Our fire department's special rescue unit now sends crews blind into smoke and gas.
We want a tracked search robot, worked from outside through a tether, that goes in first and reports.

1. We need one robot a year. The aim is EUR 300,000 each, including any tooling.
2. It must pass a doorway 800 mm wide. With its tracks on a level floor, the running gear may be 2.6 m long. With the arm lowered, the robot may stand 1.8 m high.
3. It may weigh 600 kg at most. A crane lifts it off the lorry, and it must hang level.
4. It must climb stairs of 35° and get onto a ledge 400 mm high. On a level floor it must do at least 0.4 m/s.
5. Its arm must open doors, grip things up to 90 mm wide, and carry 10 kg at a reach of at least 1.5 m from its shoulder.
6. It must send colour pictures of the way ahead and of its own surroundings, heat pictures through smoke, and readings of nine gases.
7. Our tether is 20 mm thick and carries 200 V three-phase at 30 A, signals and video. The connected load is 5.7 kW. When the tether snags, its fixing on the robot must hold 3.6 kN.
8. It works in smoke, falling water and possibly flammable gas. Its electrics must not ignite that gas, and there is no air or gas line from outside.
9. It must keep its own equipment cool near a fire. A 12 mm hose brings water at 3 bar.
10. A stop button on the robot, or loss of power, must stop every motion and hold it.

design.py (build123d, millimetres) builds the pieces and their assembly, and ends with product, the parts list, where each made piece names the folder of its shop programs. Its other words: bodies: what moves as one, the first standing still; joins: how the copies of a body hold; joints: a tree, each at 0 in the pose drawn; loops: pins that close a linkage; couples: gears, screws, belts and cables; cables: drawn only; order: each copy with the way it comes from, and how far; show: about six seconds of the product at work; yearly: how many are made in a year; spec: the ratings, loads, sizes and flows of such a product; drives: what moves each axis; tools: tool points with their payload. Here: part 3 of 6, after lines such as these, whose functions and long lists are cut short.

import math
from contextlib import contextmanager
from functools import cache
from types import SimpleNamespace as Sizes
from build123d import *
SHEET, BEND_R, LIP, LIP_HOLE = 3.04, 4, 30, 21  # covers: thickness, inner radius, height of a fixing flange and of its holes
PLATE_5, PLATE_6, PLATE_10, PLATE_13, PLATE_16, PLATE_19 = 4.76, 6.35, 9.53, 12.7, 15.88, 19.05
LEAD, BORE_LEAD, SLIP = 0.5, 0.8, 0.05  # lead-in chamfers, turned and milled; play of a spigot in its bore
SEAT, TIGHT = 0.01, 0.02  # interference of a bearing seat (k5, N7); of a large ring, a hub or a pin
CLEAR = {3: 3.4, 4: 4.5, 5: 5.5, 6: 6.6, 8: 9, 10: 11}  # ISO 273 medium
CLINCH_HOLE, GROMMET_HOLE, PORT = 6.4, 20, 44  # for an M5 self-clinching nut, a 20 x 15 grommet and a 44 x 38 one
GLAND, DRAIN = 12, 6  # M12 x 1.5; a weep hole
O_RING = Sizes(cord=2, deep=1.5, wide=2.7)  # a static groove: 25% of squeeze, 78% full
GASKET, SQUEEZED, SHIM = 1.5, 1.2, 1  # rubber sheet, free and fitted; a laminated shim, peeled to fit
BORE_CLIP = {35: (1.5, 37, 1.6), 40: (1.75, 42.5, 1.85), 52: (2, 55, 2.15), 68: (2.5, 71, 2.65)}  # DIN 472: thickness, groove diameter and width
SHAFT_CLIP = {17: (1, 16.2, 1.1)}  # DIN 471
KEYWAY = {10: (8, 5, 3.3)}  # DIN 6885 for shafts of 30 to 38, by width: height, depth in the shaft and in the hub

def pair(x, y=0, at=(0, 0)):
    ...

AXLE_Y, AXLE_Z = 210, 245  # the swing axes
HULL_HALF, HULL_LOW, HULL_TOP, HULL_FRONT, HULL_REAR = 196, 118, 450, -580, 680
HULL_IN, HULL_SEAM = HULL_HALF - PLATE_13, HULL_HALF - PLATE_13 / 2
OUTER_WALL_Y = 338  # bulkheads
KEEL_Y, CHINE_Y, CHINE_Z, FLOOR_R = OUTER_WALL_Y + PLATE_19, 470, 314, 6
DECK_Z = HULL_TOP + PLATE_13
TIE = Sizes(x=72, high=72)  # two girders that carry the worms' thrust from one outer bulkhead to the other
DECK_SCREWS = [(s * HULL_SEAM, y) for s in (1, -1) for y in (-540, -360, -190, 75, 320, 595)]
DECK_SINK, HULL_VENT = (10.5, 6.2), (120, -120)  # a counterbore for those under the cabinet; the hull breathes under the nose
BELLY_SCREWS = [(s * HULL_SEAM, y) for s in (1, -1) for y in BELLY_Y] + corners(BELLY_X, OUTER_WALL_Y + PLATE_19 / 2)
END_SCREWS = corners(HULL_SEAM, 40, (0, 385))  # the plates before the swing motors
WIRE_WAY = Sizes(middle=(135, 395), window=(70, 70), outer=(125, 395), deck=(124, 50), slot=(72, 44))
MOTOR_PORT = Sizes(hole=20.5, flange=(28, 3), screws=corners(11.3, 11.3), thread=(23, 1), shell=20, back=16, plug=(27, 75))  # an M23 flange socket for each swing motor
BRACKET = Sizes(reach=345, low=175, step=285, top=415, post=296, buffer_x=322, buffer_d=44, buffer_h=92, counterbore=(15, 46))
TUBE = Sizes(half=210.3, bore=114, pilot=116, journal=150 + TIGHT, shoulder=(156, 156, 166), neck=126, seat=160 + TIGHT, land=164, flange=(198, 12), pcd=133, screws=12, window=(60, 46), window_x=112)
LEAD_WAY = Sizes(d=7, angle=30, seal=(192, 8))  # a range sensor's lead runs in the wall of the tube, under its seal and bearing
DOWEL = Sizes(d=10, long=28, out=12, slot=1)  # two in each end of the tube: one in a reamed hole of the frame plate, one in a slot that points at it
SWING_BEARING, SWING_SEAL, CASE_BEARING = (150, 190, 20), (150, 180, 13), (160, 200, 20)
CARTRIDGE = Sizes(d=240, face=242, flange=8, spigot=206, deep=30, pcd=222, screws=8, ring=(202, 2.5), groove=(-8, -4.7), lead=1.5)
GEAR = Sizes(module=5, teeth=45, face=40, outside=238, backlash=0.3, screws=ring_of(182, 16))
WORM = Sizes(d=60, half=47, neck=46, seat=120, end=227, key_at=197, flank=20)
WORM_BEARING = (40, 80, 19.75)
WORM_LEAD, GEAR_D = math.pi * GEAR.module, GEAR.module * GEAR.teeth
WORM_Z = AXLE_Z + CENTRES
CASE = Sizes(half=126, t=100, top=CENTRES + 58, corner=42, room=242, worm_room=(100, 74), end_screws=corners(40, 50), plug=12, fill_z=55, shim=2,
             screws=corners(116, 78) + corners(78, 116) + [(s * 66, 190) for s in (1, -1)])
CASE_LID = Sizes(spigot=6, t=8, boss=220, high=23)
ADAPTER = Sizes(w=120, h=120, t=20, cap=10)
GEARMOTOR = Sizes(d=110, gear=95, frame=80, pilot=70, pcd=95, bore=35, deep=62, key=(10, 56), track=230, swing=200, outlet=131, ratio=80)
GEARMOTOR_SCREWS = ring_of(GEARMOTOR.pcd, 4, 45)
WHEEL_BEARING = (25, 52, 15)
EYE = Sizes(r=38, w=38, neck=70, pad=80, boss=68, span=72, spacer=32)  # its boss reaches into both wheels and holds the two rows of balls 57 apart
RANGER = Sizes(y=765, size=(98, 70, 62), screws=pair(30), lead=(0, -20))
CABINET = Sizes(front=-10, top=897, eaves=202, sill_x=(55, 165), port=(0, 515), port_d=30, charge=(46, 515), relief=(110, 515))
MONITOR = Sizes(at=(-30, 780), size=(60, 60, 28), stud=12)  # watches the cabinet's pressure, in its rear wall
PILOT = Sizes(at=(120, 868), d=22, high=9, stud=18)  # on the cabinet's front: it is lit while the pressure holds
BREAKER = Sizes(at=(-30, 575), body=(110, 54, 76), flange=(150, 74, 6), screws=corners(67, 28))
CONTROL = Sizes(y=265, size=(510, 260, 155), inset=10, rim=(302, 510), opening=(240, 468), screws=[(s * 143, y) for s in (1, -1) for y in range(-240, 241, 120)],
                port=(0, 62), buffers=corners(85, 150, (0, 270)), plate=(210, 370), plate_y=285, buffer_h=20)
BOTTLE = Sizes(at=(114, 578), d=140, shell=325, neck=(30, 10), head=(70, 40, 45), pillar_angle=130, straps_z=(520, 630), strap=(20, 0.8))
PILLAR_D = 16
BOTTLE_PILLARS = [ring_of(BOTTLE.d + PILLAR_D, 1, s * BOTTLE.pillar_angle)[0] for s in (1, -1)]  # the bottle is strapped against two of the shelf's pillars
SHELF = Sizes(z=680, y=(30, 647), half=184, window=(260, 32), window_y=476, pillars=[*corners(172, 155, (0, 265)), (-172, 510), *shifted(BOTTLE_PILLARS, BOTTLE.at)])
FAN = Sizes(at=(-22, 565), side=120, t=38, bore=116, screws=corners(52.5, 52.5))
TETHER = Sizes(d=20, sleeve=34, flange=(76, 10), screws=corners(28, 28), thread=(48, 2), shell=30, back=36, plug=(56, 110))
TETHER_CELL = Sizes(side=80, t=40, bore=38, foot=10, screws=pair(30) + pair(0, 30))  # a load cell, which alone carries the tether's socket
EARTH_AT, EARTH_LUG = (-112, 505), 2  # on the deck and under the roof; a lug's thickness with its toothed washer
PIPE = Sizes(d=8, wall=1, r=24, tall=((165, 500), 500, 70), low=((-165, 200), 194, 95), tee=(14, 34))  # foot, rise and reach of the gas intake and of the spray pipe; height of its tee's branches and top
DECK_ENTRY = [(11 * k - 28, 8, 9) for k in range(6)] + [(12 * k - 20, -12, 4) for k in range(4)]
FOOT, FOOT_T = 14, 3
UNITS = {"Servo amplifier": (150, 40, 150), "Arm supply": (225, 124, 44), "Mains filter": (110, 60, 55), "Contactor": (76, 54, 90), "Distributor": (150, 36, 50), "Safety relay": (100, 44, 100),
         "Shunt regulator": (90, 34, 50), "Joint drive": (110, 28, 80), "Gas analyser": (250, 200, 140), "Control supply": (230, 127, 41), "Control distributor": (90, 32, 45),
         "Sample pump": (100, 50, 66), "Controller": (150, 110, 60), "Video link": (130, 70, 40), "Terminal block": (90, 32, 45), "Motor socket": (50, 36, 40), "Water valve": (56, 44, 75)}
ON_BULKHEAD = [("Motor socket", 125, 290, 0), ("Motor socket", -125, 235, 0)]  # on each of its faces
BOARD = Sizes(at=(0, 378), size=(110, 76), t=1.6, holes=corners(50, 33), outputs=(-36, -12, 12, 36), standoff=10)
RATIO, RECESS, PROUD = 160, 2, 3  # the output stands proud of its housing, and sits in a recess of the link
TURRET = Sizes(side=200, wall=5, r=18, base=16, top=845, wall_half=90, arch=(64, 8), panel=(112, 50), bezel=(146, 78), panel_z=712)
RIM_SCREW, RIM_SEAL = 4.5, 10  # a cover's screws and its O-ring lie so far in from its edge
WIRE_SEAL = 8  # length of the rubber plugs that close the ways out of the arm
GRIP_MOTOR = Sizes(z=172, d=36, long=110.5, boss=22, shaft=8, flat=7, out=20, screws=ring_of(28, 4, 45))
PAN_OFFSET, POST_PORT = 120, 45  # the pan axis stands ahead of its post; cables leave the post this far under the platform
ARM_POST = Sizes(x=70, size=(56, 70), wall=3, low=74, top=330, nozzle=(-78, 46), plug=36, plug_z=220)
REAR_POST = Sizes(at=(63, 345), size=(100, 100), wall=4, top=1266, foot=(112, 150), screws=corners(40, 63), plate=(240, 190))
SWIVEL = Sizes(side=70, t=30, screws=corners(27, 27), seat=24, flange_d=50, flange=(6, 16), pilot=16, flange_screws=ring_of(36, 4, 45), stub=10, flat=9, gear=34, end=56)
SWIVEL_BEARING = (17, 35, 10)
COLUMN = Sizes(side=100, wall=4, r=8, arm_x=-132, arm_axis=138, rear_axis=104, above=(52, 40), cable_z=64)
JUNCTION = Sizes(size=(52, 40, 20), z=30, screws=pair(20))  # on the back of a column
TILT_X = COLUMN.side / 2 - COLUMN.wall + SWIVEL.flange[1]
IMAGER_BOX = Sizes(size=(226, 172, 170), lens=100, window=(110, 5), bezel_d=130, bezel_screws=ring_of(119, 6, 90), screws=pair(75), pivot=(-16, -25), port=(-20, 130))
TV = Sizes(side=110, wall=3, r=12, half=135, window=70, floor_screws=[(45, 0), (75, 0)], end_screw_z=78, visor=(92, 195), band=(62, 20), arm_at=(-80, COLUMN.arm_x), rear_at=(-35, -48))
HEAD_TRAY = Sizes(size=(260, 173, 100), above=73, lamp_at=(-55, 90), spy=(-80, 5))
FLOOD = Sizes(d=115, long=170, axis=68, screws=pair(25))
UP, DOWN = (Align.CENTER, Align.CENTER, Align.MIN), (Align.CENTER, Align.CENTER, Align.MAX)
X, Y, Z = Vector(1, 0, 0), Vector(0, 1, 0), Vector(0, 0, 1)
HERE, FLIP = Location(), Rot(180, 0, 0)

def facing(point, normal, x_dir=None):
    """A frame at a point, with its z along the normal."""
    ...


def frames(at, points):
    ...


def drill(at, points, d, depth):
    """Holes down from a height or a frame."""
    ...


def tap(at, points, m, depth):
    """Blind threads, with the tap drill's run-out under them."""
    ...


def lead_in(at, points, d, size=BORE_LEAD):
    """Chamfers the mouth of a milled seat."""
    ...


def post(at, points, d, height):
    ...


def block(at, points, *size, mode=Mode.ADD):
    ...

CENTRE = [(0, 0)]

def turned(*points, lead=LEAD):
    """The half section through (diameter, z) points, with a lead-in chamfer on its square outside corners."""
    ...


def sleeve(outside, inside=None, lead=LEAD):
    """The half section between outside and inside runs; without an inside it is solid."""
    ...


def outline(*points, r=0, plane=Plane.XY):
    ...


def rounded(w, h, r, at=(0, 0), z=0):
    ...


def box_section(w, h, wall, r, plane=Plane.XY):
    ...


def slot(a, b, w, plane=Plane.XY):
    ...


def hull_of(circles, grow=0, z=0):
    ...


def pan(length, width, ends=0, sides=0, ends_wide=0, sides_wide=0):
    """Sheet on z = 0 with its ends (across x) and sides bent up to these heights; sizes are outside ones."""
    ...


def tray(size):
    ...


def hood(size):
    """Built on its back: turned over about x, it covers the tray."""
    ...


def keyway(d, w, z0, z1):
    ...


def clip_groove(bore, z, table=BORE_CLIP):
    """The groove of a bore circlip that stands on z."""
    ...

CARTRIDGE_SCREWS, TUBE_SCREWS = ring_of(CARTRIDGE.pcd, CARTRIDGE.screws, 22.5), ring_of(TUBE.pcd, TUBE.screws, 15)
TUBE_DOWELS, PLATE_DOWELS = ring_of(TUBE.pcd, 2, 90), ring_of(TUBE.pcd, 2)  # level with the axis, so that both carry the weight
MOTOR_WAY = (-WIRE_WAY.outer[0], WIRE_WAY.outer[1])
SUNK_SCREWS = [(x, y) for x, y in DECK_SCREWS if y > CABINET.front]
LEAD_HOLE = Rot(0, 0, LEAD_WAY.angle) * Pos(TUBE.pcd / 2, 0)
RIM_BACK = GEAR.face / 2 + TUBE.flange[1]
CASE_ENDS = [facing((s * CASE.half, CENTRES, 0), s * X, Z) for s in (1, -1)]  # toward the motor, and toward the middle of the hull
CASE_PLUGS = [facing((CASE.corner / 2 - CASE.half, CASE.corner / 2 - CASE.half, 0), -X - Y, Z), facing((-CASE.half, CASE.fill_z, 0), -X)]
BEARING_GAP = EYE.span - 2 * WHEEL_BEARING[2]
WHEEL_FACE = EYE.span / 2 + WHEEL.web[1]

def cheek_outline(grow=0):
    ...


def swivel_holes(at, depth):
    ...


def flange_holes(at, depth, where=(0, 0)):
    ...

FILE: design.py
def platform(r, post_size, nozzle=None):
    back, half = -PAN_OFFSET - post_size[0] / 2 + 2, post_size[1] / 2 - 2
    with BuildPart() as plate:
        extrude(hull_of([(0, 0, r), (back, half, 8), (back, -half, 8)]), PLATE_10)
        swivel_holes(PLATE_10, PLATE_10)
        if nozzle:  # sprays up at the imager
            drill(PLATE_10, [nozzle], GLAND, PLATE_10)
    return plate.part


def make_arm_platform():
    return platform(85, ARM_POST.size, ARM_POST.nozzle)


def make_rear_platform():
    return platform(54, REAR_POST.size)


def make_arm_turntable():
    half = COLUMN.side / 2 - 2
    with BuildPart() as plate:
        extrude(hull_of([(0, 0, 80), (-half, COLUMN.arm_x - half, 8), (half, COLUMN.arm_x - half, 8)]), PLATE_6)
        flange_holes(PLATE_6, PLATE_6)
    return plate.part


def make_rear_turntable():
    with BuildPart() as plate:
        extrude(rounded(COLUMN.side + 10, COLUMN.side + 10, COLUMN.r + 4), PLATE_6)
        flange_holes(PLATE_6, PLATE_6)
    return plate.part


CAP_SCREWS = [facing((s * COLUMN.side / 2, y, -PLATE_13 / 2), s * X) for s in (1, -1) for y in (-25, 25)]
COLUMN_PORT, JUNCTION_FACE = [facing((-COLUMN.side / 2, 0, z), -X) for z in (COLUMN.cable_z, JUNCTION.z)]


def column(axis, above, cap_screws):
    """The tilt swivel sits behind its +y wall."""
    c = COLUMN
    with BuildPart() as tube:
        extrude(box_section(c.side, c.side, c.wall, c.r), axis + above)
        swivel_holes(facing((0, c.side / 2, axis), Y), c.wall)
        drill(COLUMN_PORT, CENTRE, GROMMET_HOLE, c.wall)
        drill(JUNCTION_FACE, JUNCTION.screws, 4, c.wall)
        drill(facing((c.side / 2, 0, DRAIN + 1), X), CENTRE, DRAIN, c.wall)
        for at in cap_screws:
            drill(Pos(0, 0, axis + above) * at, CENTRE, CLEAR[5], c.wall)
    return tube.part


def make_arm_column():
    return column(COLUMN.arm_axis, COLUMN.above[0], CAP_SCREWS)


def make_rear_column():
    return column(COLUMN.rear_axis, COLUMN.above[1], [])


def make_column_cap():
    """A plug in the top of the column, which carries the camera."""
    side = COLUMN.side - 2 * COLUMN.wall - 0.4
    with BuildPart() as cap:
        extrude(rounded(side, side, COLUMN.r - COLUMN.wall + 0.5), PLATE_13)
        for at in CAP_SCREWS:
            tap(Pos(0, 0, PLATE_13) * at * Pos(0, 0, -COLUMN.wall - 0.2), CENTRE, 5, 10)
        drill(PLATE_13, [(x + TV.arm_at[0], TV.arm_at[1] - COLUMN.arm_x) for x, _ in TV.floor_screws], CLEAR[5], PLATE_13)
    return cap.part


def make_swivel_block():
    s, (_, seat, width) = SWIVEL, SWIVEL_BEARING
    with BuildPart() as body:
        extrude(rounded(s.side, s.side, 5), -s.t)
        drill(0, CENTRE, seat - 6, s.t)
        drill(0, CENTRE, seat - SEAT, s.seat)
        lead_in(0, CENTRE, seat - SEAT)
        clip_groove(seat, 2 * width - s.seat)
        drill(0, s.screws, 5, s.t)
    return body.part


def make_swivel_shaft():
    s, (journal, _, width), (_, groove, clip) = SWIVEL, SWIVEL_BEARING, SHAFT_CLIP[SWIVEL_BEARING[0]]
    with BuildPart() as shaft:
        revolve(sleeve((-s.end, (s.stub - 0.02, -s.seat - 4), (journal + SEAT, -s.seat - clip), (groove, -s.seat), (journal + SEAT, 2 * width - s.seat), (journal + 5, s.flange[0]), (s.flange_d, s.flange[1]), (s.pilot, s.flange[1] + 2.5))), Axis.Z)
        block(-s.end, [(s.flat, 0)], s.stub, s.stub, s.end - s.t, mode=Mode.SUBTRACT)
        drill(s.flange[1], s.flange_screws, 5, s.flange[1] - s.flange[0])
    return shaft.part


LENS_FRAME = facing((-IMAGER_BOX.size[0] / 2, 0, IMAGER_BOX.size[2] / 2), -X, Z)  # its y is up
IMAGER_PORT = facing((IMAGER_BOX.size[0] / 2, *IMAGER_BOX.port), X)


def make_imager_tray():
    """Lies on the side that the tilt flange carries; the lens looks along -x and y is up."""
    b = IMAGER_BOX
    with BuildPart() as sheet:
        tray(b.size)
        flange_holes(SHEET, SHEET, b.pivot)
        drill(SHEET, b.screws, CLEAR[5], SHEET)
        drill(LENS_FRAME, CENTRE, b.lens, SHEET)
        drill(LENS_FRAME, b.bezel_screws, 3, SHEET)
        drill(IMAGER_PORT, CENTRE, GROMMET_HOLE, SHEET)
    return sheet.part


def make_imager_hood():
    b = IMAGER_BOX
    with BuildPart() as sheet:
        hood(b.size)
        drill(facing((DRAIN + 2 - b.size[0] / 2, b.size[1] / 2, b.size[2] / 2), Y), CENTRE, DRAIN, SHEET)  # at the low end, under the window
    return sheet.part


def make_lens_bezel():
    b = IMAGER_BOX
    with BuildPart() as ring:
        revolve(sleeve((0, (b.bezel_d, 10)), (0, (b.window[0] + 0.4, SQUEEZED + b.window[1]), (b.lens, 10))), Axis.Z)
        drill(10, b.bezel_screws, CLEAR[3], 10)
    return ring.part


def make_window_gasket():
    with BuildPart() as gasket:
        Cylinder(IMAGER_BOX.window[0] / 2, GASKET, align=UP)
        Hole(IMAGER_BOX.lens / 2)
    return gasket.part


def make_lens_shade():
    with BuildPart() as shade:
        pan(45, IMAGER_BOX.bezel_d + 24, sides=45)
    return shade.part


def tv_screws(x):
    """Frames on a camera tube's sides and top."""
    return [facing((x, s * TV.side / 2, TV.end_screw_z), s * Y) for s in (1, -1)] + [facing((x, 0, TV.side), Z)]


TV_END_X = TV.half - PLATE_13 / 2


def make_camera_tube():
    """Looks along x, and stands on z = 0."""
    with BuildPart() as tube:
        extrude(box_section(TV.side, TV.side, TV.wall, TV.r, Plane((0, 0, TV.side / 2), x_dir=Y, z_dir=X)), TV.half, both=True)
        drill(facing((0, 0, 0), -Z), TV.floor_screws, CLEAR[5], TV.wall)
        for at in tv_screws(TV_END_X) + tv_screws(-TV_END_X):
            drill(at, CENTRE, CLEAR[4], TV.wall)
    return tube.part


def camera_end(hole):
    side = TV.side - 2 * TV.wall - 0.4
    with BuildPart() as plug:
        extrude(rounded(side, side, TV.r - TV.wall + 0.5), PLATE_13)
        drill(PLATE_13, CENTRE, hole, PLATE_13)
        for s in (1, -1):
            tap(facing((s * side / 2, TV.end_screw_z - TV.side / 2, PLATE_13 / 2), s * X), CENTRE, 4, 11)
        tap(facing((0, side / 2, PLATE_13 / 2), Y), CENTRE, 4, 11)
    return plug.part


def make_camera_front():
    return camera_end(TV.window)


def make_camera_back():
    return camera_end(GLAND)


def make_camera_visor():
    """Lies on its back."""
    (start, end), wide, deep = TV.visor, TV.side + 2 * SHEET + 0.3, 66
    with BuildPart() as visor:
        pan(end - start, wide, sides=deep)
        extrude(outline(((end - start) / 2 + 1, LIP - 6), ((end - start) / 2 + 1, deep + 1), (-5, deep + 1), plane=Plane.XZ), wide, both=True, mode=Mode.SUBTRACT)
        x = TV_END_X - (start + end) / 2
        for s in (1, -1):
            drill(facing((x, s * wide / 2, TV.side + SHEET - TV.end_screw_z), s * Y), CENTRE, CLEAR[4], SHEET)
        drill(SHEET, [(x, 0)], CLEAR[4], SHEET)
    return visor.part


def make_camera_band():
    """A rubber buffer over the top and sides of the tube."""
    with BuildPart() as band:
        with BuildSketch():
            RectangleRounded(TV.side + 6, TV.side + 6, TV.r + 3)
            RectangleRounded(TV.side, TV.side, TV.r, mode=Mode.SUBTRACT)
            with Locations((0, TV.r - TV.side / 2)):
                Rectangle(2 * TV.side, 2 * TV.r, align=(Align.CENTER, Align.MAX), mode=Mode.SUBTRACT)
        extrude(amount=TV.band[1])
    return band.part


TRAY_X = TILT_X + SHEET - HEAD_TRAY.size[1] / 2


def make_head_tray():
    """Lies on its back; x is forward, and the tilt flange carries its -y wall."""
    (l, w, h), t = HEAD_TRAY.size, HEAD_TRAY
    with BuildPart() as sheet:
        pan(l, w, h, h, ends_wide=w - 2 * SHEET - 0.4, sides_wide=l)
        flange_holes(facing((0, -w / 2, t.above), -Y), SHEET)
        drill(SHEET, [(x + TV.rear_at[0], TRAY_X - TV.rear_at[1]) for x, _ in TV.floor_screws], CLEAR[5], SHEET)
        front = facing((l / 2, TRAY_X - t.spy[0], h / 2 + t.spy[1]), X)
        drill(front, CENTRE, 24.5, SHEET)
        drill(front, pair(0, 19), 3, SHEET)
    return sheet.part


def make_lamp_arm():
    with BuildPart() as arm:
        extrude(rounded(76, 90, 8, (0, -22)), PLATE_6)
        drill(PLATE_6, FLOOD.screws, CLEAR[6], PLATE_6)
    return arm.part


# ---------------------------------------------------------------- bought parts, modelled simply to their sizes
CAP_HEAD = {3: (5.5, 2.5), 4: (7, 3), 5: (8.5, 4), 6: (10, 5), 8: (13, 6), 10: (16, 8)}  # ISO 4762: head, key
BUTTON_HEAD = {3: (5.7, 1.65, 2), 4: (7.6, 2.2, 2.5), 5: (9.5, 2.75, 3), 6: (10.5, 3.3, 4), 8: (14, 4.4, 5)}  # ISO 7380: head, height, key
HEXAGON_HEAD = {8: (13, 5.3), 10: (16, 6.4)}  # ISO 4017: across flats, height


def hexagon(across, z=0):
    with BuildSketch(Plane.XY.offset(z)) as flat:
        RegularPolygon(across / 2, 6, major_radius=False)
    return flat.sketch


def solid_of(section):
    with BuildPart() as body:
        revolve(section, Axis.Z)
    return body.part


def make_cap_screw(m, length):
    head, key = CAP_HEAD[m]
    with BuildPart() as screw:
        revolve(sleeve((-length, (m, 0), (head, m)), lead=m / 10), Axis.Z)
        extrude(hexagon(key, m), -0.55 * m, mode=Mode.SUBTRACT)
    return screw.part


def make_button_screw(m, length):
    head, high, key = BUTTON_HEAD[m]
    with BuildPart() as screw:
        revolve(turned((0, -length), (0.8 * m, -length), (m, m / 10 - length), (m, 0), (head, 0), (head, 0.15 * high), (0.85 * head, 0.5 * high), (0.5 * head, high), (0, high), lead=0), Axis.Z)
        extrude(hexagon(key, high), -0.6 * high, mode=Mode.SUBTRACT)
    return screw.part


def make_hexagon_screw(m, length):
    with BuildPart() as screw:
        revolve(sleeve((-length, (m, 0)), lead=0), Axis.Z)
        extrude(hexagon(HEXAGON_HEAD[m][0]), HEXAGON_HEAD[m][1])
    return screw.part


def make_set_screw(m, length):
    with BuildPart() as screw:
        Cylinder(m / 2, length, align=DOWN)
        extrude(hexagon(m / 2), -0.6 * m, mode=Mode.SUBTRACT)
    return screw.part


def make_nut(m, across, high):
    with BuildPart() as nut:
        extrude(hexagon(across), high)
        Hole(m / 2)
    return nut.part


def make_ring(bore, d, width, lead=0):
    return solid_of(sleeve((0, (d, width)), (0, (bore, width)), lead=lead))


def make_clinch_nut():
    return solid_of(sleeve((-0.9, (CLINCH_HOLE, 0), (8.7, 2)), (-0.9, (5, 2)), lead=0))


def make_pin(d, length):
    return solid_of(sleeve((0, (d, length)), lead=d / 10))


def make_inner_ring(bore, d, width):
    return make_ring(bore, bore + 0.32 * (d - bore), width, 0.3)


def make_outer_ring(bore, d, width):
    """With its balls and seals."""
    return make_ring(bore + 0.32 * (d - bore) + 0.6, d, width, 0.3)


def make_taper_cone():
    bore, _, width = WORM_BEARING
    return solid_of(turned((bore, 1.75), (58, 1.75), (69, width - 3), (56, width), (bore, width)))


def make_taper_cup():
    return solid_of(turned((57.2, 0), (WORM_BEARING[1], 0), (WORM_BEARING[1], 16), (69, 16)))


def make_circlip(inner, outer, thickness):
    with BuildPart() as clip:
        Cylinder(outer / 2, thickness, align=UP)
        Hole(inner / 2)
        block(0, [(outer / 2, 0)], outer / 2, outer / 8, thickness, mode=Mode.SUBTRACT)
    return clip.part


def make_key(w, length):
    """Lies along z, with its underside on x = 0."""
    with BuildPart() as key:
        extrude(slot((0, (w - length) / 2), (0, (length - w) / 2), w, Plane.YZ), KEYWAY[w][0])
    return key.part


def make_gearmotor(length):
    """Planetary gearbox, servo motor, brake and encoder; z = 0 is its face."""
    g = GEARMOTOR
    with BuildPart() as case:
        revolve(sleeve((-g.gear, (g.d, 0), (g.pilot, 4))), Axis.Z)
        extrude(rounded(g.frame, g.frame, 14, z=-g.gear), g.gear + 25 - length)
        drill(4, CENTRE, 51, 4)
        drill(0, CENTRE, 56, g.deep + 6)
        post(-length, CENTRE, g.frame - 8, 25)  # encoder
        block(-g.outlet - 12, [(g.frame / 2 + 2, 0)], 4, 26, 24)  # its lead comes out here
        drill(0, GEARMOTOR_SCREWS, 8, 16)
    return case.part


def make_gearmotor_output():
    g = GEARMOTOR
    with BuildPart() as hub:
        revolve(sleeve((-g.deep - 5.8, (55, -0.2), (50, 3))), Axis.Z)
        drill(3, CENTRE, g.bore, g.deep + 3)
        keyway(g.bore, g.key[0], -g.deep, 3)
    return hub.part


def make_screw_plug():
    with BuildPart() as plug:
        revolve(sleeve((-12, (CASE.plug, 0), (17, 3))), Axis.Z)
        extrude(hexagon(6, 3), -7, mode=Mode.SUBTRACT)
    return plug.part


def make_reducer(j):
    with BuildPart() as case:
        revolve(sleeve((-j.length, (j.d, -PROUD)), (-j.length, (j.can, 3 - j.length), (j.hub_d + 1, -18), (j.out + 1, -PROUD))), Axis.Z)
        drill(-PROUD, j.mounts, CLEAR[j.m], j.length)
        drill(-PROUD, j.mounts, CAP_HEAD[j.m][0] + 0.8, j.m + 1)
    return case.part

def make_reducer_output(j):
    with BuildPart() as disc:
        revolve(sleeve((-17.7, (j.out, 0)), (-17.7, (j.liner + 0.1, 0))), Axis.Z)
        drill(0, j.outputs, j.out_m, 16)
    return disc.part


def make_wave_generator(j):
    with BuildPart() as hub:
        revolve(sleeve((-j.length, (j.hub_d, -18.3)), (-j.length, (j.bore + 6, 3 - j.length), (j.bore, -18.3))), Axis.Z)
        drill(8 - j.length, j.hub_screws, 3, 8)
    return hub.part


def make_stator(j):
    d, stack, length, gap, _ = j.motor
    return solid_of(sleeve((-j.stator - length, (d - 5, -j.stack - stack), (d, -j.stack), (d - 5, -j.stator)), (-j.stator - length, (gap + 1, -j.stack - stack), (gap, -j.stack), (gap + 1, -j.stator)), lead=0))


def make_rotor(j):
    return solid_of(sleeve((-j.stack - j.motor[1], (j.motor[3] - 1.2, -j.stack)), (-j.stack - j.motor[1], (j.motor[4], -j.stack)), lead=0))


def make_brake(j):
    with BuildPart() as coil:
        revolve(sleeve((-j.brake, (j.brake_d, -j.back)), (-j.brake, (j.bearing[0] + 5, -j.back - 6), (j.brake_d - 15, -j.back))), Axis.Z)
        drill(-j.back, j.brake_screws, CLEAR[3], j.brake - j.back)
    return coil.part


def make_brake_disc(j):
    """Its hub holds the rotor's bearing against the shaft's shoulder."""
    journal, ring = j.bearing[0], -j.seat - j.bearing[2]
    return solid_of(sleeve((-j.back - 14, (journal + 4, -j.back - 5.7), (j.brake_d - 16, -j.back - 0.3), (journal + 3, ring)), (-j.back - 14, (journal - 2 + SLIP, ring)), lead=0))


def make_encoder(j):
    with BuildPart() as reader:
        revolve(sleeve((-j.end, (j.brake_d, -j.brake)), (-j.end, (j.bearing[0] + 11, -j.brake))), Axis.Z)
        drill(-j.brake, j.brake_screws, CLEAR[3], j.end - j.brake)
    return reader.part


def make_encoder_ring(j):
    return solid_of(sleeve((1 - j.end, (j.bearing[0] + 10, -j.brake - 1)), (1 - j.end, (j.bearing[0] - 2 + SLIP, -j.brake - 1)), lead=0))


def make_grip_motor():
    g = GRIP_MOTOR
    with BuildPart() as case:
        revolve(sleeve((-g.long, (g.d - 4, 14 - g.long), (g.d - 0.2, -39.5), (g.d, 0), (g.boss, 2.5)), lead=0), Axis.Z)
        drill(2.5, CENTRE, g.shaft + 0.2, 10)
        drill(0, g.screws, 3, 7)
    return case.part


def make_grip_motor_shaft():
    g = GRIP_MOTOR
    with BuildPart() as shaft:
        post(-7, CENTRE, g.shaft, g.out + 7)
        block(g.out - 15, [(0, g.flat)], g.shaft, g.shaft, 15, mode=Mode.SUBTRACT)
    return shaft.part


def make_swivel_motor():
    s, half = SWIVEL, SWIVEL.side / 2 - 2
    with BuildPart() as case:
        extrude(rounded(2 * half, 2 * half, 4, z=-s.t), -s.gear)
        post(facing((0, -half, -s.t - s.gear / 2), -Y), CENTRE, 30, 55)
        drill(-s.t, CENTRE, 20, s.gear - 3.8)
        drill(-s.t, s.screws, CLEAR[5], s.gear)
    return case.part


def make_swivel_motor_hub():
    s = SWIVEL
    with BuildPart() as hub:
        post(4 - s.t - s.gear, CENTRE, 19.4, s.gear - 4.5)
        drill(-s.t, CENTRE, s.stub, s.gear)
        block(4 - s.t - s.gear, [(s.flat - s.stub / 2 + 1.03, 0)], 2, s.stub, s.gear - 4.5)  # the flat of its D bore
    return hub.part


def make_unit(name):
    """A closed unit with a foot at each end, a socket strip on top and cooling ribs as it is sold."""
    l, w, h = UNITS[name]
    with BuildPart() as unit:
        extrude(rounded(l + 2 * FOOT, min(w, 40), 4), FOOT_T)
        extrude(rounded(l, w, 2), h - 10)
        block(h - 10, CENTRE, 0.6 * l, min(w - 6, 22), 10)
        if h > 70 and l > 100:
            block(12, [(x * l / 8, s * w / 2) for x in range(-3, 4) for s in (1, -1)], l / 16, 6, h - 34, mode=Mode.SUBTRACT)
        drill(FOOT_T, pair((l + FOOT) / 2), CLEAR[5], FOOT_T)
    return unit.part


def make_nitrogen_bottle():
    b = BOTTLE
    with BuildPart() as bottle:
        post(0, CENTRE, b.d, b.shell)
        fillet(bottle.faces().sort_by(Axis.Z)[-1].edges(), (b.d - b.neck[0]) / 2 - 5)
        post(b.shell, CENTRE, *b.neck)
        block(b.shell + b.neck[1], CENTRE, *b.head)  # valve, regulator, solenoid and transmitter
    return bottle.part


def make_bottle_strap():
    """Round the bottle and its two pillars; its toggle faces the side opening."""
    (w, t), circles = BOTTLE.strap, [circle for at in BOTTLE_PILLARS for circle in ((0, 0, BOTTLE.d / 2), (*at, PILLAR_D / 2))]
    with BuildPart() as strap:
        extrude(hull_of(circles, t), w)
        block(2, [(BOTTLE.d / 2, 0)], 16, 44, w - 4)
        extrude(hull_of(circles), w, mode=Mode.SUBTRACT)
    return strap.part


def make_pilot_lamp():
    with BuildPart() as lamp:
        post(0, CENTRE, PILOT.d, PILOT.high)
        fillet(lamp.faces().sort_by(Axis.Z)[-1].edges(), PILOT.high - 3)
        post(-PILOT.stud, CENTRE, GLAND, PILOT.stud)
    return lamp.part


def make_pressure_monitor():
    """z = 0 is the cabinet's outside, which it feels through its stud."""
    *face, deep = MONITOR.size
    with BuildPart() as monitor:
        extrude(rounded(*face, 4, z=-SHEET), -deep)
        post(-SHEET, CENTRE, GLAND, SHEET + MONITOR.stud)
        drill(MONITOR.stud, CENTRE, 6, 2)  # its sintered filter
    return monitor.part


def make_flange_socket():
    p, (side, t) = MOTOR_PORT, MOTOR_PORT.flange
    with BuildPart() as socket:
        extrude(rounded(side, side, 3), t)
        revolve(sleeve((-p.back, (p.hole - 0.5, t), (p.thread[0], p.shell))), Axis.Z)
        drill(t, p.screws, CLEAR[3], t)
    return socket.part


def make_motor_plug():
    p, (d, high) = MOTOR_PORT, MOTOR_PORT.plug
    return solid_of(turned((p.thread[0], 8), (d, 8), (d, 35), (d - 3, 35), (d - 3, high - 12), (d - 10, high), (0, high), (0, p.shell), (p.thread[0], p.shell)))


def make_range_sensor():
    with BuildPart() as sensor:
        extrude(rounded(*RANGER.size[:2], 5), RANGER.size[2])
        fillet(sensor.faces().sort_by(Axis.Z)[-1].edges(), 3)
        drill(facing((0, RANGER.size[1] / 2, RANGER.size[2] / 2 + 5), Y), pair(22), 26, 3)  # transducers
        drill(10, RANGER.screws, 5, 10)
    return sensor.part


def make_buffer():
    with BuildPart() as mount:
        revolve(sleeve((-18, (6, 0), (19, CONTROL.buffer_h - 2), (20, CONTROL.buffer_h)), lead=0), Axis.Z)
        extrude(hexagon(21), 3)
        drill(CONTROL.buffer_h, CENTRE, 6, 8)
    return mount.part


def make_standoff():
    with BuildPart() as standoff:
        extrude(hexagon(5.5), BOARD.standoff)
        drill(BOARD.standoff, CENTRE, 3, 6)
        post(-6, CENTRE, 3, 6)
    return standoff.part


def lamp_base(d, high, spread):
    with BuildPart() as base:
        extrude(slot((0, -spread), (0, spread), 20), 4)
        revolve(sleeve((0, (d, high)), lead=1), Axis.Z)
        drill(4, pair(0, spread), CLEAR[5], 4)
    return base.part


TOWER = Sizes(d=86, base=95, tiers=(85, 100))


def make_tower_base():
    return lamp_base(TOWER.d, TOWER.base, 52)


def make_tower_lamp(tier):
    low = TOWER.base + sum(TOWER.tiers[:tier])
    return solid_of(sleeve((low, (TOWER.d, low + TOWER.tiers[tier])), lead=2))


def make_beacon_base():
    return lamp_base(78, 30, 48)


def make_beacon_dome():
    with BuildPart() as dome:
        post(30, CENTRE, 72, 78)
        fillet(dome.faces().sort_by(Axis.Z)[-1].edges(), 24)
    return dome.part


def make_stop_button():
    return solid_of(turned((0, -PLATE_6 - 40), (22, -PLATE_6 - 40), (22, 0), (29.5, 0), (29.5, 11), (22, 11), (22, 20), (40, 20), (40, 33), (30, 39), (0, 39)))


def make_stop_contacts():
    with BuildPart() as contacts:
        block(-PLATE_6 - 46, CENTRE, 30, 40, 46)
        drill(-PLATE_6, CENTRE, 22, 42)
    return contacts.part


def make_gland(thread, across, cable, nut, high):
    with BuildPart() as body:
        revolve(turned((0, -8), (thread, -8), (thread, 0), (across - 2, 0), (across - 2, nut), (cable + 5, high), (0, high), lead=0), Axis.Z)
        extrude(hexagon(across), nut / 4)
        drill(high, CENTRE, cable + 0.2, high + 8)
    return body.part


def make_pipe_fitting():
    with BuildPart() as fitting:
        extrude(hexagon(17), 18)
        post(-PLATE_6 - 10, CENTRE, 12, PLATE_6 + 10)
        drill(18, CENTRE, PIPE.d, 12)
        Hole(3)
    return fitting.part


def make_nozzle():
    return solid_of(turned((PIPE.d, -10), (14, -10), (14, 8), (6, 16), (1.5, 16), (1.5, 0), (PIPE.d, 0)))


def make_intake_filter():
    return solid_of(turned((PIPE.d, -10), (14, -10), (14, 16), (5, 16), (5, 0), (PIPE.d, 0)))


def make_imager_nozzle():
    with BuildPart() as nozzle:
        revolve(sleeve((-PLATE_10, (GLAND, 19)), (-PLATE_10, (1.5, 8), (4.1, 19)), lead=0), Axis.Z)
        extrude(hexagon(15), 5)
        drill(5, CENTRE, 1.5, 5)
    return nozzle.part


def make_earth_lug():
    with BuildPart() as lug:
        extrude(slot((0, 0), (14, 0), 10), EARTH_LUG)
        post(facing((9, 0, 3), X), CENTRE, 5.6, 10)
        drill(EARTH_LUG, CENTRE, 5.3, EARTH_LUG)
    return lug.part


def make_breaker():
    """In a flush housing, under a clear lid that hinges open; z = 0 is the cabinet's outside."""
    (l, w, deep), (*flange, t) = BREAKER.body, BREAKER.flange
    with BuildPart() as housing:
        extrude(rounded(l, w, 2), -deep)
        extrude(rounded(*flange, 6), t)
        extrude(rounded(l + 4, w + 4, 5, z=t), 8)
        drill(t, BREAKER.screws, CLEAR[5], t)
    return housing.part


def make_fan():
    """Frame and impeller as one"""
    f = FAN
    with BuildPart() as fan:
        for z in (0, f.t - 5):
            extrude(rounded(f.side, f.side, 6, z=z), 5)
        post(0, CENTRE, f.side - 0.4, f.t)
        post(0, f.screws, 10, f.t)  # closed corners, which bear the screws
        drill(f.t, CENTRE, f.bore, f.t)
        drill(f.t, f.screws, 4.3, f.t)
        post(0, CENTRE, 54, f.t - 2)
        for turn in (45, 135):
            block(Rot(0, 0, turn), CENTRE, f.bore + 2, 5, 4)
        with Locations(*[Rot(0, 0, 360 * k / 7) * Pos(38, 0, f.t / 2 + 1) * Rot(50, 0, 0) for k in range(7)]):
            Box(32, 30, 1.5)
    return fan.part


def make_tether_cell():
    """The socket's screws hold in its top, its own in its foot; the slots between, which let it give, aren't drawn."""
    c = TETHER_CELL
    with BuildPart() as cell:
        extrude(rounded(c.side, c.side, 8), c.t)
        drill(c.t, CENTRE, c.bore, c.t)
        drill(c.t, TETHER.screws, 8, 18)
        drill(c.t, c.screws, CLEAR[6], c.t)
        drill(c.t, c.screws, CAP_HEAD[6][0] + 1, c.t - c.foot)
    return cell.part


def make_tether_socket():
    (side, t), (thread, _) = TETHER.flange, TETHER.thread
    with BuildPart() as socket:
        extrude(rounded(side, side, 8), t)
        revolve(sleeve((-PLATE_19 - 10, (TETHER.back, t), (thread, TETHER.shell))), Axis.Z)
        drill(t, TETHER.screws, CLEAR[8], t)
    return socket.part


def make_tether_plug():
    """Coupling ring and back shell, in which the tether's aramid braid is potted."""
    (d, high), low = TETHER.plug, TETHER.flange[1] + 2
    return solid_of(turned((TETHER.thread[0], low), (d, low), (d, low + 40), (d - 6, low + 40), (d - 6, high - 25), (TETHER.sleeve + 2, high), (0, high), (0, TETHER.shell), (TETHER.thread[0], TETHER.shell)))


def make_pipe_tee():
    """On a closed stud. Water comes in along -y; the pipe stands on top, and the imager's hose leaves in front."""
    z, top = PIPE.tee
    with BuildPart() as tee:
        extrude(hexagon(17), top)
        post(-PLATE_6, CENTRE, GLAND, PLATE_6)
        post(facing((0, -20, z), Y), CENTRE, 12, 40)
        drill(top, CENTRE, PIPE.d, 12)
        drill(top, CENTRE, 6, top - z)
        drill(facing((0, 20, z), Y), CENTRE, 6, 24)
        drill(facing((0, -20, z), -Y), CENTRE, 2.5, 20)
    return tee.part


def make_charge_valve():
    with BuildPart() as valve:
        extrude(hexagon(17), 6)
        revolve(sleeve((-14, (GLAND, 0), (14, 18), (16, 30))), Axis.Z)  # with its dust cap
    return valve.part


def make_vent():
    """Snaps into a hole of the covers; the flap or membrane under its cap isn't drawn"""
    hole = CABINET.port_d
    return solid_of(turned((0, -SHEET - 2), (hole + 2.5, -SHEET - 2), (hole + 2.5, -SHEET), (hole, -SHEET), (hole, 0), (hole + 8, 0), (hole + 8, 7), (hole, 10), (0, 10), lead=0))


def make_hull_breather():
    with BuildPart() as vent:
        extrude(hexagon(17), 8)
        post(-10, CENTRE, GLAND, 10)
    return vent.part


def make_entry(hole, cables, wall=SHEET):
    """A split grommet that closes round each of its cables."""
    with BuildPart() as grommet:
        revolve(sleeve((-wall - 2, (hole + 2.5, -wall), (hole, 0), (hole + 5, 2)), lead=0), Axis.Z)
        for x, y, d in cables:
            drill(2, [(x, y)], d, wall + 4)
    return grommet.part


def make_deck_grommet():
    l, w = WIRE_WAY.slot
    with BuildPart() as grommet:
        for grow, low, high in ((2.5, -PLATE_13 - 2, -PLATE_13), (0, -PLATE_13, 0), (5, 0, 2)):
            extrude(rounded(l + grow, w + grow, 12 + grow / 2, z=low), high - low)
        for x, y, d in DECK_ENTRY:
            drill(2, [(x, y)], d, PLATE_13 + 4)
    return grommet.part


def make_wire_seal(cavity, over, cables):
    with BuildPart() as seal:
        Cylinder((cavity + over) / 2, WIRE_SEAL, align=DOWN)
        for x, y, d in cables:
            drill(0, [(x, y)], d, WIRE_SEAL)
    return seal.part


def make_cheek_o_ring():
    line = cheek_outline(-RIM_SEAL).wire()
    with BuildPart() as ring:
        with BuildSketch(Plane(line @ 0, z_dir=line % 0)):
            Circle(O_RING.cord / 2)
        sweep(path=line)
    return ring.part


def make_o_ring(bore, cord):
    with BuildPart() as ring:
        Torus((bore + cord) / 2, cord / 2)
    return ring.part


def make_status_panel():
    with BuildPart() as panel:
        extrude(rounded(TURRET.panel[0] - 2, TURRET.panel[1] - 2, 3), 5)
    return panel.part


def make_imager():
    """In the imager tray's coordinates."""
    b = IMAGER_BOX
    with BuildPart() as camera:
        extrude(rounded(174, 110, 8, z=SHEET), 140)
        post(facing((-87, 0, b.size[2] / 2), -X), CENTRE, 84, 20)
        drill(SHEET + 8, [b.pivot], 54, 8)
        drill(SHEET + 10, b.screws, 5, 10)
    return camera.part


def make_tv_camera():
    with BuildPart() as camera:
        block(TV.wall, [(10, 0)], 150, 64, 84)
        post(facing((85, 0, TV.side / 2), X), CENTRE, 56, 32)
        drill(TV.wall + 10, TV.floor_screws, 5, 10)
    return camera.part


def make_floodlight():
    """Shines along x, and stands on z = 0."""
    f = FLOOD
    with BuildPart() as lamp:
        add(solid_of(turned((0, -f.long / 2), (f.d - 40, -f.long / 2), (f.d - 8, 35 - f.long / 2), (f.d - 8, f.long / 2 - 30), (f.d, f.long / 2 - 30), (f.d, f.long / 2), (0, f.long / 2))).moved(facing((0, 0, f.axis), X)))
        block(0, CENTRE, 72, 30, 22)
        drill(12, f.screws, 6, 12)
    return lamp.part


def make_floodlight_lens():
    with BuildPart() as lens:
        post(facing((FLOOD.long / 2, 0, FLOOD.axis), X), CENTRE, FLOOD.d - 10, 5)
    return lens.part


def make_junction_box():
    with BuildPart() as box:
        extrude(rounded(*JUNCTION.size[:2], 2), JUNCTION.size[2])
        drill(JUNCTION.size[2], JUNCTION.screws, CLEAR[4], JUNCTION.size[2])
    return box.part


def make_spy_camera():
    with BuildPart() as camera:
        revolve(sleeve((-30, (24, 0), (28, 14)), lead=1), Axis.Z)
        extrude(slot((0, -19), (0, 19), 10), 3)
        drill(3, pair(0, 19), CLEAR[3], 3)
    return camera.part


def make_disc(d, t):
    return solid_of(sleeve((0, (d, t)), lead=0))


def make_grommet(hole, bore, wall=SHEET):
    return solid_of(sleeve((-wall - 2, (hole + 2.5, -wall), (hole, 0), (hole + 5, 2)), (-wall - 2, (bore, 2)), lead=0))


def make_blank_plug(length, w, wall):
    with BuildPart() as plug:
        for grow, low, high in ((2.5, -wall - 2, -wall), (0, -wall, 0), (6, 0, 2)):
            with BuildSketch(Plane.XY.offset(low)):
                SlotOverall(length + grow, w + grow) if length > w else Circle((w + grow) / 2)
            extrude(amount=high - low)
    return plug.part


def make_shaft_seal():
    bore, d, width = SWING_SEAL
    return solid_of(turned((d + 0.3, 0), (d + 0.3, width), (bore + 2, width), (bore + 2, 6), (bore - 1, 4), (bore + 3, 1.5), (bore + 9, 1.5), (bore + 9, width - 3), (d - 6, width - 3), (d - 6, 0), lead=0))


# ---------------------------------------------------------------- layout: where each copy lies, what carries it and when it goes in
PLACES, BODIES, SCREWS = {}, {"hull": []}, {}
JOINS, JOINTS, COUPLES, LOOPS, DRIVES, CABLES = [], [], [], [], [], []
STEPS, CARRIER = [[]], ["hull"]


def point(at, *p):
    return [round(c, 3) + 0 for c in (at * Pos(*p)).position]


def heading(at, v=Z):
    return [round(c, 6) + 0 for c in (at * Pos(v)).position - at.position]


def copy(name, at, body=None):
    PLACES.setdefault(name, []).append(at)
    BODIES.setdefault(body or CARRIER[-1], []).append(f"{name}-{len(PLACES[name])}")
    return BODIES[body or CARRIER[-1]][-1]


def way_in(at, way, travel):
    """way is the side that it comes from in its own frame, or a list of moves."""
    return {"path": [heading(at, move) for move in way]} if isinstance(way, list) else {"from": heading(at, way), "travel": travel}


def put(name, at, way=Z, travel=60, body=None, **joins):
    """One copy in a step of its own; the other words name its joins, as in weld=[...]."""
    label = copy(name, at, body)
    STEPS[-1].append({"put": [label], **way_in(at, way, travel)})
    JOINS.extend([label, other, how] for how, others in joins.items() for other in ([others] if isinstance(others, str) else others))
    return label


def put_unit(parts, at, way=Z, travel=60):
    """The (name, body) parts of a bought unit; one that stands turned has its own frame after these."""
    labels = [copy(name, (*turned_to, at)[0], body) for name, body, *turned_to in parts]
    STEPS[-1].append({"put": labels, **way_in(at, way, travel)})
    return labels


def put_all(name, places, way=Z, travel=60, **joins):
    """Copies that come from the same side."""
    labels = [copy(name, at) for at in places]
    STEPS[-1].append({"put": labels, **way_in(places[0], way, travel)})
    JOINS.extend([label, other, how] for how, other in joins.items() for label in labels)
    return labels


def screw(kind, m, length, at, points=CENTRE, way=Z):
    """Every screw but the idler's is set with medium thread locker."""
    name = f"{kind} screw M{m}x{length}"
    SCREWS[name] = {"bought": f"{STANDARD[kind]} M{m}x{length}", **(STAINLESS if kind in ("Button", "Hexagon") else {"finish": "zinc steel"})}
    return put_all(name, frames(at, points), way, length + 2)


STANDARD = {"Cap": "ISO4762", "Button": "ISO7380", "Set": "ISO4026", "Hexagon": "ISO4017"}
STAINLESS = {"material": "stainless steel A2", "finish": "stainless steel"}  # those that stand in the weather


def clinch(sheet, at, points=CENTRE):
    """Nuts behind a sheet whose outside is the frame."""
    put_all("Clinch nut", [p * FLIP for p in frames(at * Pos(0, 0, -SHEET), points)], Z, 8, press=sheet)


def grommets(sheet, wall, *places):
    for at in places:
        put(f"Grommet 20x{wall:.0f}", at, Z, 12, snap=sheet)


def o_ring(name, face):
    """In the groove of a face."""
    put(name, face * Pos(0, 0, O_RING.cord / 2 - O_RING.deep), Z, 10)


def bearing(name, at, shaft, housing, way=Z, travel=40):
    return put_unit([(f"{name} inner ring", shaft), (f"{name} outer ring", housing)], at, way, travel)


def press(*pairs):
    JOINS.extend([a, b, "press"] for a, b in pairs)


@contextmanager
def built_aside(name, at=HERE, way=Z, travel=300):
    STEPS.append([])
    yield
    steps, name = STEPS.pop(), f"{name} {sum(map(len, PLACES.values()))}"
    STEPS[-1] += [{"group": name, "steps": steps}, {"put": ["@" + name], **way_in(at, way, travel)}]


@contextmanager
def on(body):
    CARRIER.append(body)
    yield
    CARRIER.pop()


def hinge(name, parent, body, at, axis=Z, limits=None):
    JOINTS.append({"name": name, "type": "hinge", "on": parent, "moves": body, "at": point(at, 0, 0, 0), "axis": heading(at, axis), **({"range": list(limits)} if limits else {})})


def drive(joint, by, rated, peak, speed, brake=True):
    DRIVES.append({"joint": joint, "by": by, "rated": rated, "peak": peak, "speed": speed, "brake": brake})


ENDS = {"rear": HERE, "front": Rot(0, 0, 180)}


def across(x):
    """The frame of a flat piece that lies in the robot's y and z."""
    return Plane.YZ.offset(x).location


BULKHEAD_FACE = facing((0, PLATE_13 / 2, 0), Y, -X)


def fit_hull():
    """Each pair of cartridge seats is bored in line and faced once it is welded."""
    first = put("Right hull side", across(-HULL_HALF))
    middle, walls, floors = put("Inner bulkhead", facing((0, -PLATE_13 / 2, 0), Y, -X), -X, 30, weld=first), [], []
    for name, end in ENDS.items():
        walls.append(put("Outer bulkhead", end * facing((0, OUTER_WALL_Y, 0), Y, -X), -X if name == "rear" else X, 30, weld=first))
        floors.append(put("Stern floor" if name == "rear" else "Bow floor", end, Y, 400, weld=[first, walls[-1]]))
    for x in (TIE.x, -TIE.x - PLATE_13):
        for end, wall in zip(ENDS.values(), walls):
            put("Worm tie", end * across(x) * Pos((OUTER_WALL_Y + PLATE_13 / 2) / 2, HULL_TOP - TIE.high / 2), Y, 120, weld=[middle, wall])
    second = put("Hull side", across(HULL_IN), weld=[middle, *walls, *floors])
    for end, side in zip(ENDS.values(), (second, first)):
        put("Side bracket", end * facing((0, PLATE_16 / 2, 0), -Y), X, weld=side)
    for end in ENDS.values():
        put("Side buffer", end * Pos(BRACKET.buffer_x, 0, BRACKET.step), Z, 150)
        screw("Cap", 8, 60, end * Pos(BRACKET.buffer_x, 0, BRACKET.step + BRACKET.buffer_h - BRACKET.counterbore[1]))
        fit_units(ON_BULKHEAD, end * BULKHEAD_FACE, 12)


def key(at, d, z, size):
    put(f"Key {size[0]}x{size[1]}", at * Pos(d / 2 - KEYWAY[size[0]][1], 0, z), X, 20)


def motor_port(end):
    return end * facing((0, KEEL_Y, 0), Y, -X) * Pos(*MOTOR_WAY)


def fit_swing(name, end):
    """The gear case goes in from below with the rim in it; the tube comes through it from the side, and the worm is screwed in from the end before its inner bearing and cap go on."""
    swing, worm = f"{name} swing", f"{name} worm"
    axis, shaft = end * facing((0, AXLE_Y, AXLE_Z), X, Z), end * facing((0, AXLE_Y, WORM_Z), Y, -Z)
    box = end * Pos(0, AXLE_Y, AXLE_Z) * across(0)
    lids = [box * facing((0, 0, s * CASE.t / 2), s * Z, s * X) for s in (1, -1)]
    with built_aside("gear case", box, -Y, 340):
        case = put("Gear case", box)
        wheel_copy = put("Worm wheel", axis, Z, 80, swing)
        covers = []
        for lid in lids:
            covers.append(put("Case lid", lid))  # lids and cap are bedded in sealant, which isn't drawn
            screw("Cap", 8, 20, lid * Pos(0, 0, CASE_LID.t), CASE.screws)
        for at in CASE_PLUGS:
            put("Screw plug", box * at, Z, 15)
    with on(swing):
        with built_aside("swing tube", axis, Z, 520):
            tube = put("Swing tube", axis)
            for s in (1, -1):
                put("Lead seal", axis * LEAD_HOLE * facing((0, 0, s * LEAD_WAY.seal[0]), s * Z), Z, 30, press=tube)
                put_all("Dowel", frames(axis * facing((0, 0, s * (TUBE.half + DOWEL.out - DOWEL.long)), s * Z), TUBE_DOWELS), Z, 20, press=tube)
        screw("Cap", 10, 30, axis * Pos(0, 0, RIM_BACK), GEAR.screws)
    for lid, cover in zip(lids, covers):
        inner, outer = bearing("Case bearing", lid * Pos(0, 0, -CASE_LID.spigot), swing, "hull", Z, 200)
        press((inner, tube), (outer, cover))
        put("Snap ring 200", lid * Pos(0, 0, CASE_BEARING[2] - CASE_LID.spigot), Z, 180)
    for s in (1, -1):
        side = end * facing((s * HULL_HALF, AXLE_Y, AXLE_Z), s * X)
        with built_aside("cartridge", side, Z, 200):
            cartridge = put("Swing cartridge", side)
            put("Cartridge O-ring", side * Pos(0, 0, sum(CARTRIDGE.groove) / 2), -Z, 30)
            put("Swing shim", side * Pos(0, 0, SWING_BEARING[2] - CARTRIDGE.deep), -Z, 30)
            inner, outer = bearing("Swing bearing", side * Pos(0, 0, -CARTRIDGE.deep), swing, "hull", -Z)
            press((inner, tube), (outer, cartridge))
            put("Swing seal", side * Pos(0, 0, CARTRIDGE.flange - SWING_SEAL[2]), press=cartridge)
        screw("Button", 6, 20, side * Pos(0, 0, CARTRIDGE.flange), CARTRIDGE_SCREWS)
    wall = end * facing((0, KEEL_Y, WORM_Z), Y, -X)
    put("Case shim", wall * Pos(0, 0, -PLATE_19 - CASE.shim), Y, 130)
    taper = [("Taper bearing cone", worm), ("Taper bearing cup", "hull")]
    with built_aside("worm", shaft, [Z * 280, -X * 130]):
        worm_copy = put("Worm", shaft, body=worm)
        outer_taper = put_unit(taper, shaft * Pos(0, 0, WORM.seat) * FLIP, -Z, 140)
    STEPS[-1][-1] |= {"lead": round(WORM_LEAD, 3), "at": point(shaft, 0, 0, 0)}
    inner_taper = put_unit(taper, shaft * Pos(0, 0, -WORM.seat), [-Z * 35, -X * 130])  # an anvil backs the worm's keyed end
    for cone, cup in (outer_taper, inner_taper):
        press((cone, worm_copy), (cup, case))
    put("Worm cap", box * CASE_ENDS[1], [Z * 15, Y * 130])
    screw("Cap", 8, 25, box * CASE_ENDS[1] * Pos(0, 0, ADAPTER.cap), CASE.end_screws)
    put("Worm shim", shaft * Pos(0, 0, WORM.seat), Z, 120)
    with on(worm):
        key(shaft, GEARMOTOR.bore, WORM.key_at, GEARMOTOR.key)
    port = motor_port(end)
    put("Flange socket", port, Z, 25)
    screw("Cap", 3, 10, port * Pos(0, 0, MOTOR_PORT.flange[1]), MOTOR_PORT.screws)
    with built_aside("swing motor", wall, Z, 360):
        put("Motor adapter", wall)
        face = wall * facing((0, 0, ADAPTER.t), -Z, -X)
        motor = put_unit([("Swing gearmotor", "hull"), ("Swing gearmotor output", worm, face * Rot(0, 0, -90))], face, -Z)
        screw("Cap", 8, 25, wall * Pos(0, 0, 9) * FLIP, GEARMOTOR_SCREWS)
    screw("Cap", 8, 60, wall * Pos(0, 0, ADAPTER.t), CASE.end_screws)
    put("Motor plug", port, Z, 20)
    hinge(swing, "hull", swing, axis, Z, (-90, 45))
    hinge(worm, "hull", worm, shaft)
    COUPLES.append({"follows": worm, "drive": swing, "ratio": GEAR.teeth, "between": [worm_copy, wheel_copy]})
    drive(swing, motor, 2000, 3000, 5)


def close_belly():
    """After the crawlers, whose plugs are reached from below."""
    belly = Pos(0, 0, HULL_LOW - SQUEEZED - PLATE_6)
    put("Belly gasket", Pos(0, 0, HULL_LOW - GASKET), -Z)
    put("Belly cover", belly, -Z)
    screw("Button", 6, 20, belly * FLIP, BELLY_SCREWS)


def close_hull():
    with built_aside("deck"):
        deck = put("Deck", Pos(0, 0, HULL_TOP))  # deck, end plates and the cabinet's sills and frames are bedded in sealant, which also fills the counterbores and isn't drawn
        put_all("Shelf pillar", frames(DECK_Z, SHELF.pillars))
        screw("Cap", 6, 25, Pos(0, 0, HULL_TOP) * FLIP, [(x, -y) for x, y in SHELF.pillars])
        put("Deck grommet", Pos(*WIRE_WAY.deck, DECK_Z), Z, 20, snap=deck)  # it keeps the nitrogen out of the hull, where all is IP67
        put("Hull breather", Pos(*HULL_VENT, DECK_Z), Z, 15)
    screw("Cap", 6, 25, DECK_Z, [at for at in DECK_SCREWS if at not in SUNK_SCREWS])
    screw("Cap", 6, 20, DECK_Z - DECK_SINK[1], SUNK_SCREWS)
    for end in (facing((0, HULL_REAR, 0), Y, -X), facing((0, HULL_FRONT, 0), -Y)):
        put("End plate", end)
        screw("Button", 5, 12, end * Pos(0, 0, SHEET), END_SCREWS)


def fit_wheels(name, swing, at, hand, disc):
    """Twin wheels on an axle that turns in the bearings of an eye; at lies on the eye."""
    out, rings = at if hand > 0 else at * FLIP, []
    for side in (out, out * FLIP):
        put("Circlip 52", side * Pos(0, 0, BEARING_GAP / 2 - BORE_CLIP[WHEEL_BEARING[1]][0]), Z, 25)
    put("Wheel spacer", out * Pos(0, 0, -BEARING_GAP / 2), body=name)
    for side in (out, out * FLIP):
        rings.append(bearing("Wheel bearing", side * Pos(0, 0, BEARING_GAP / 2), name, swing))
    with on(name):
        put(disc, out * FLIP * Pos(0, 0, EYE.span / 2))
        wheel_copy = put(disc, out * Pos(0, 0, EYE.span / 2))
        axle = put("Wheel axle", out, Z, 130)
        put("Axle nut", out * FLIP * Pos(0, 0, WHEEL_FACE), Z, 20)
    press(*[(inner, axle) for inner, _ in rings])
    hinge(name, swing, name, at)
    return wheel_copy
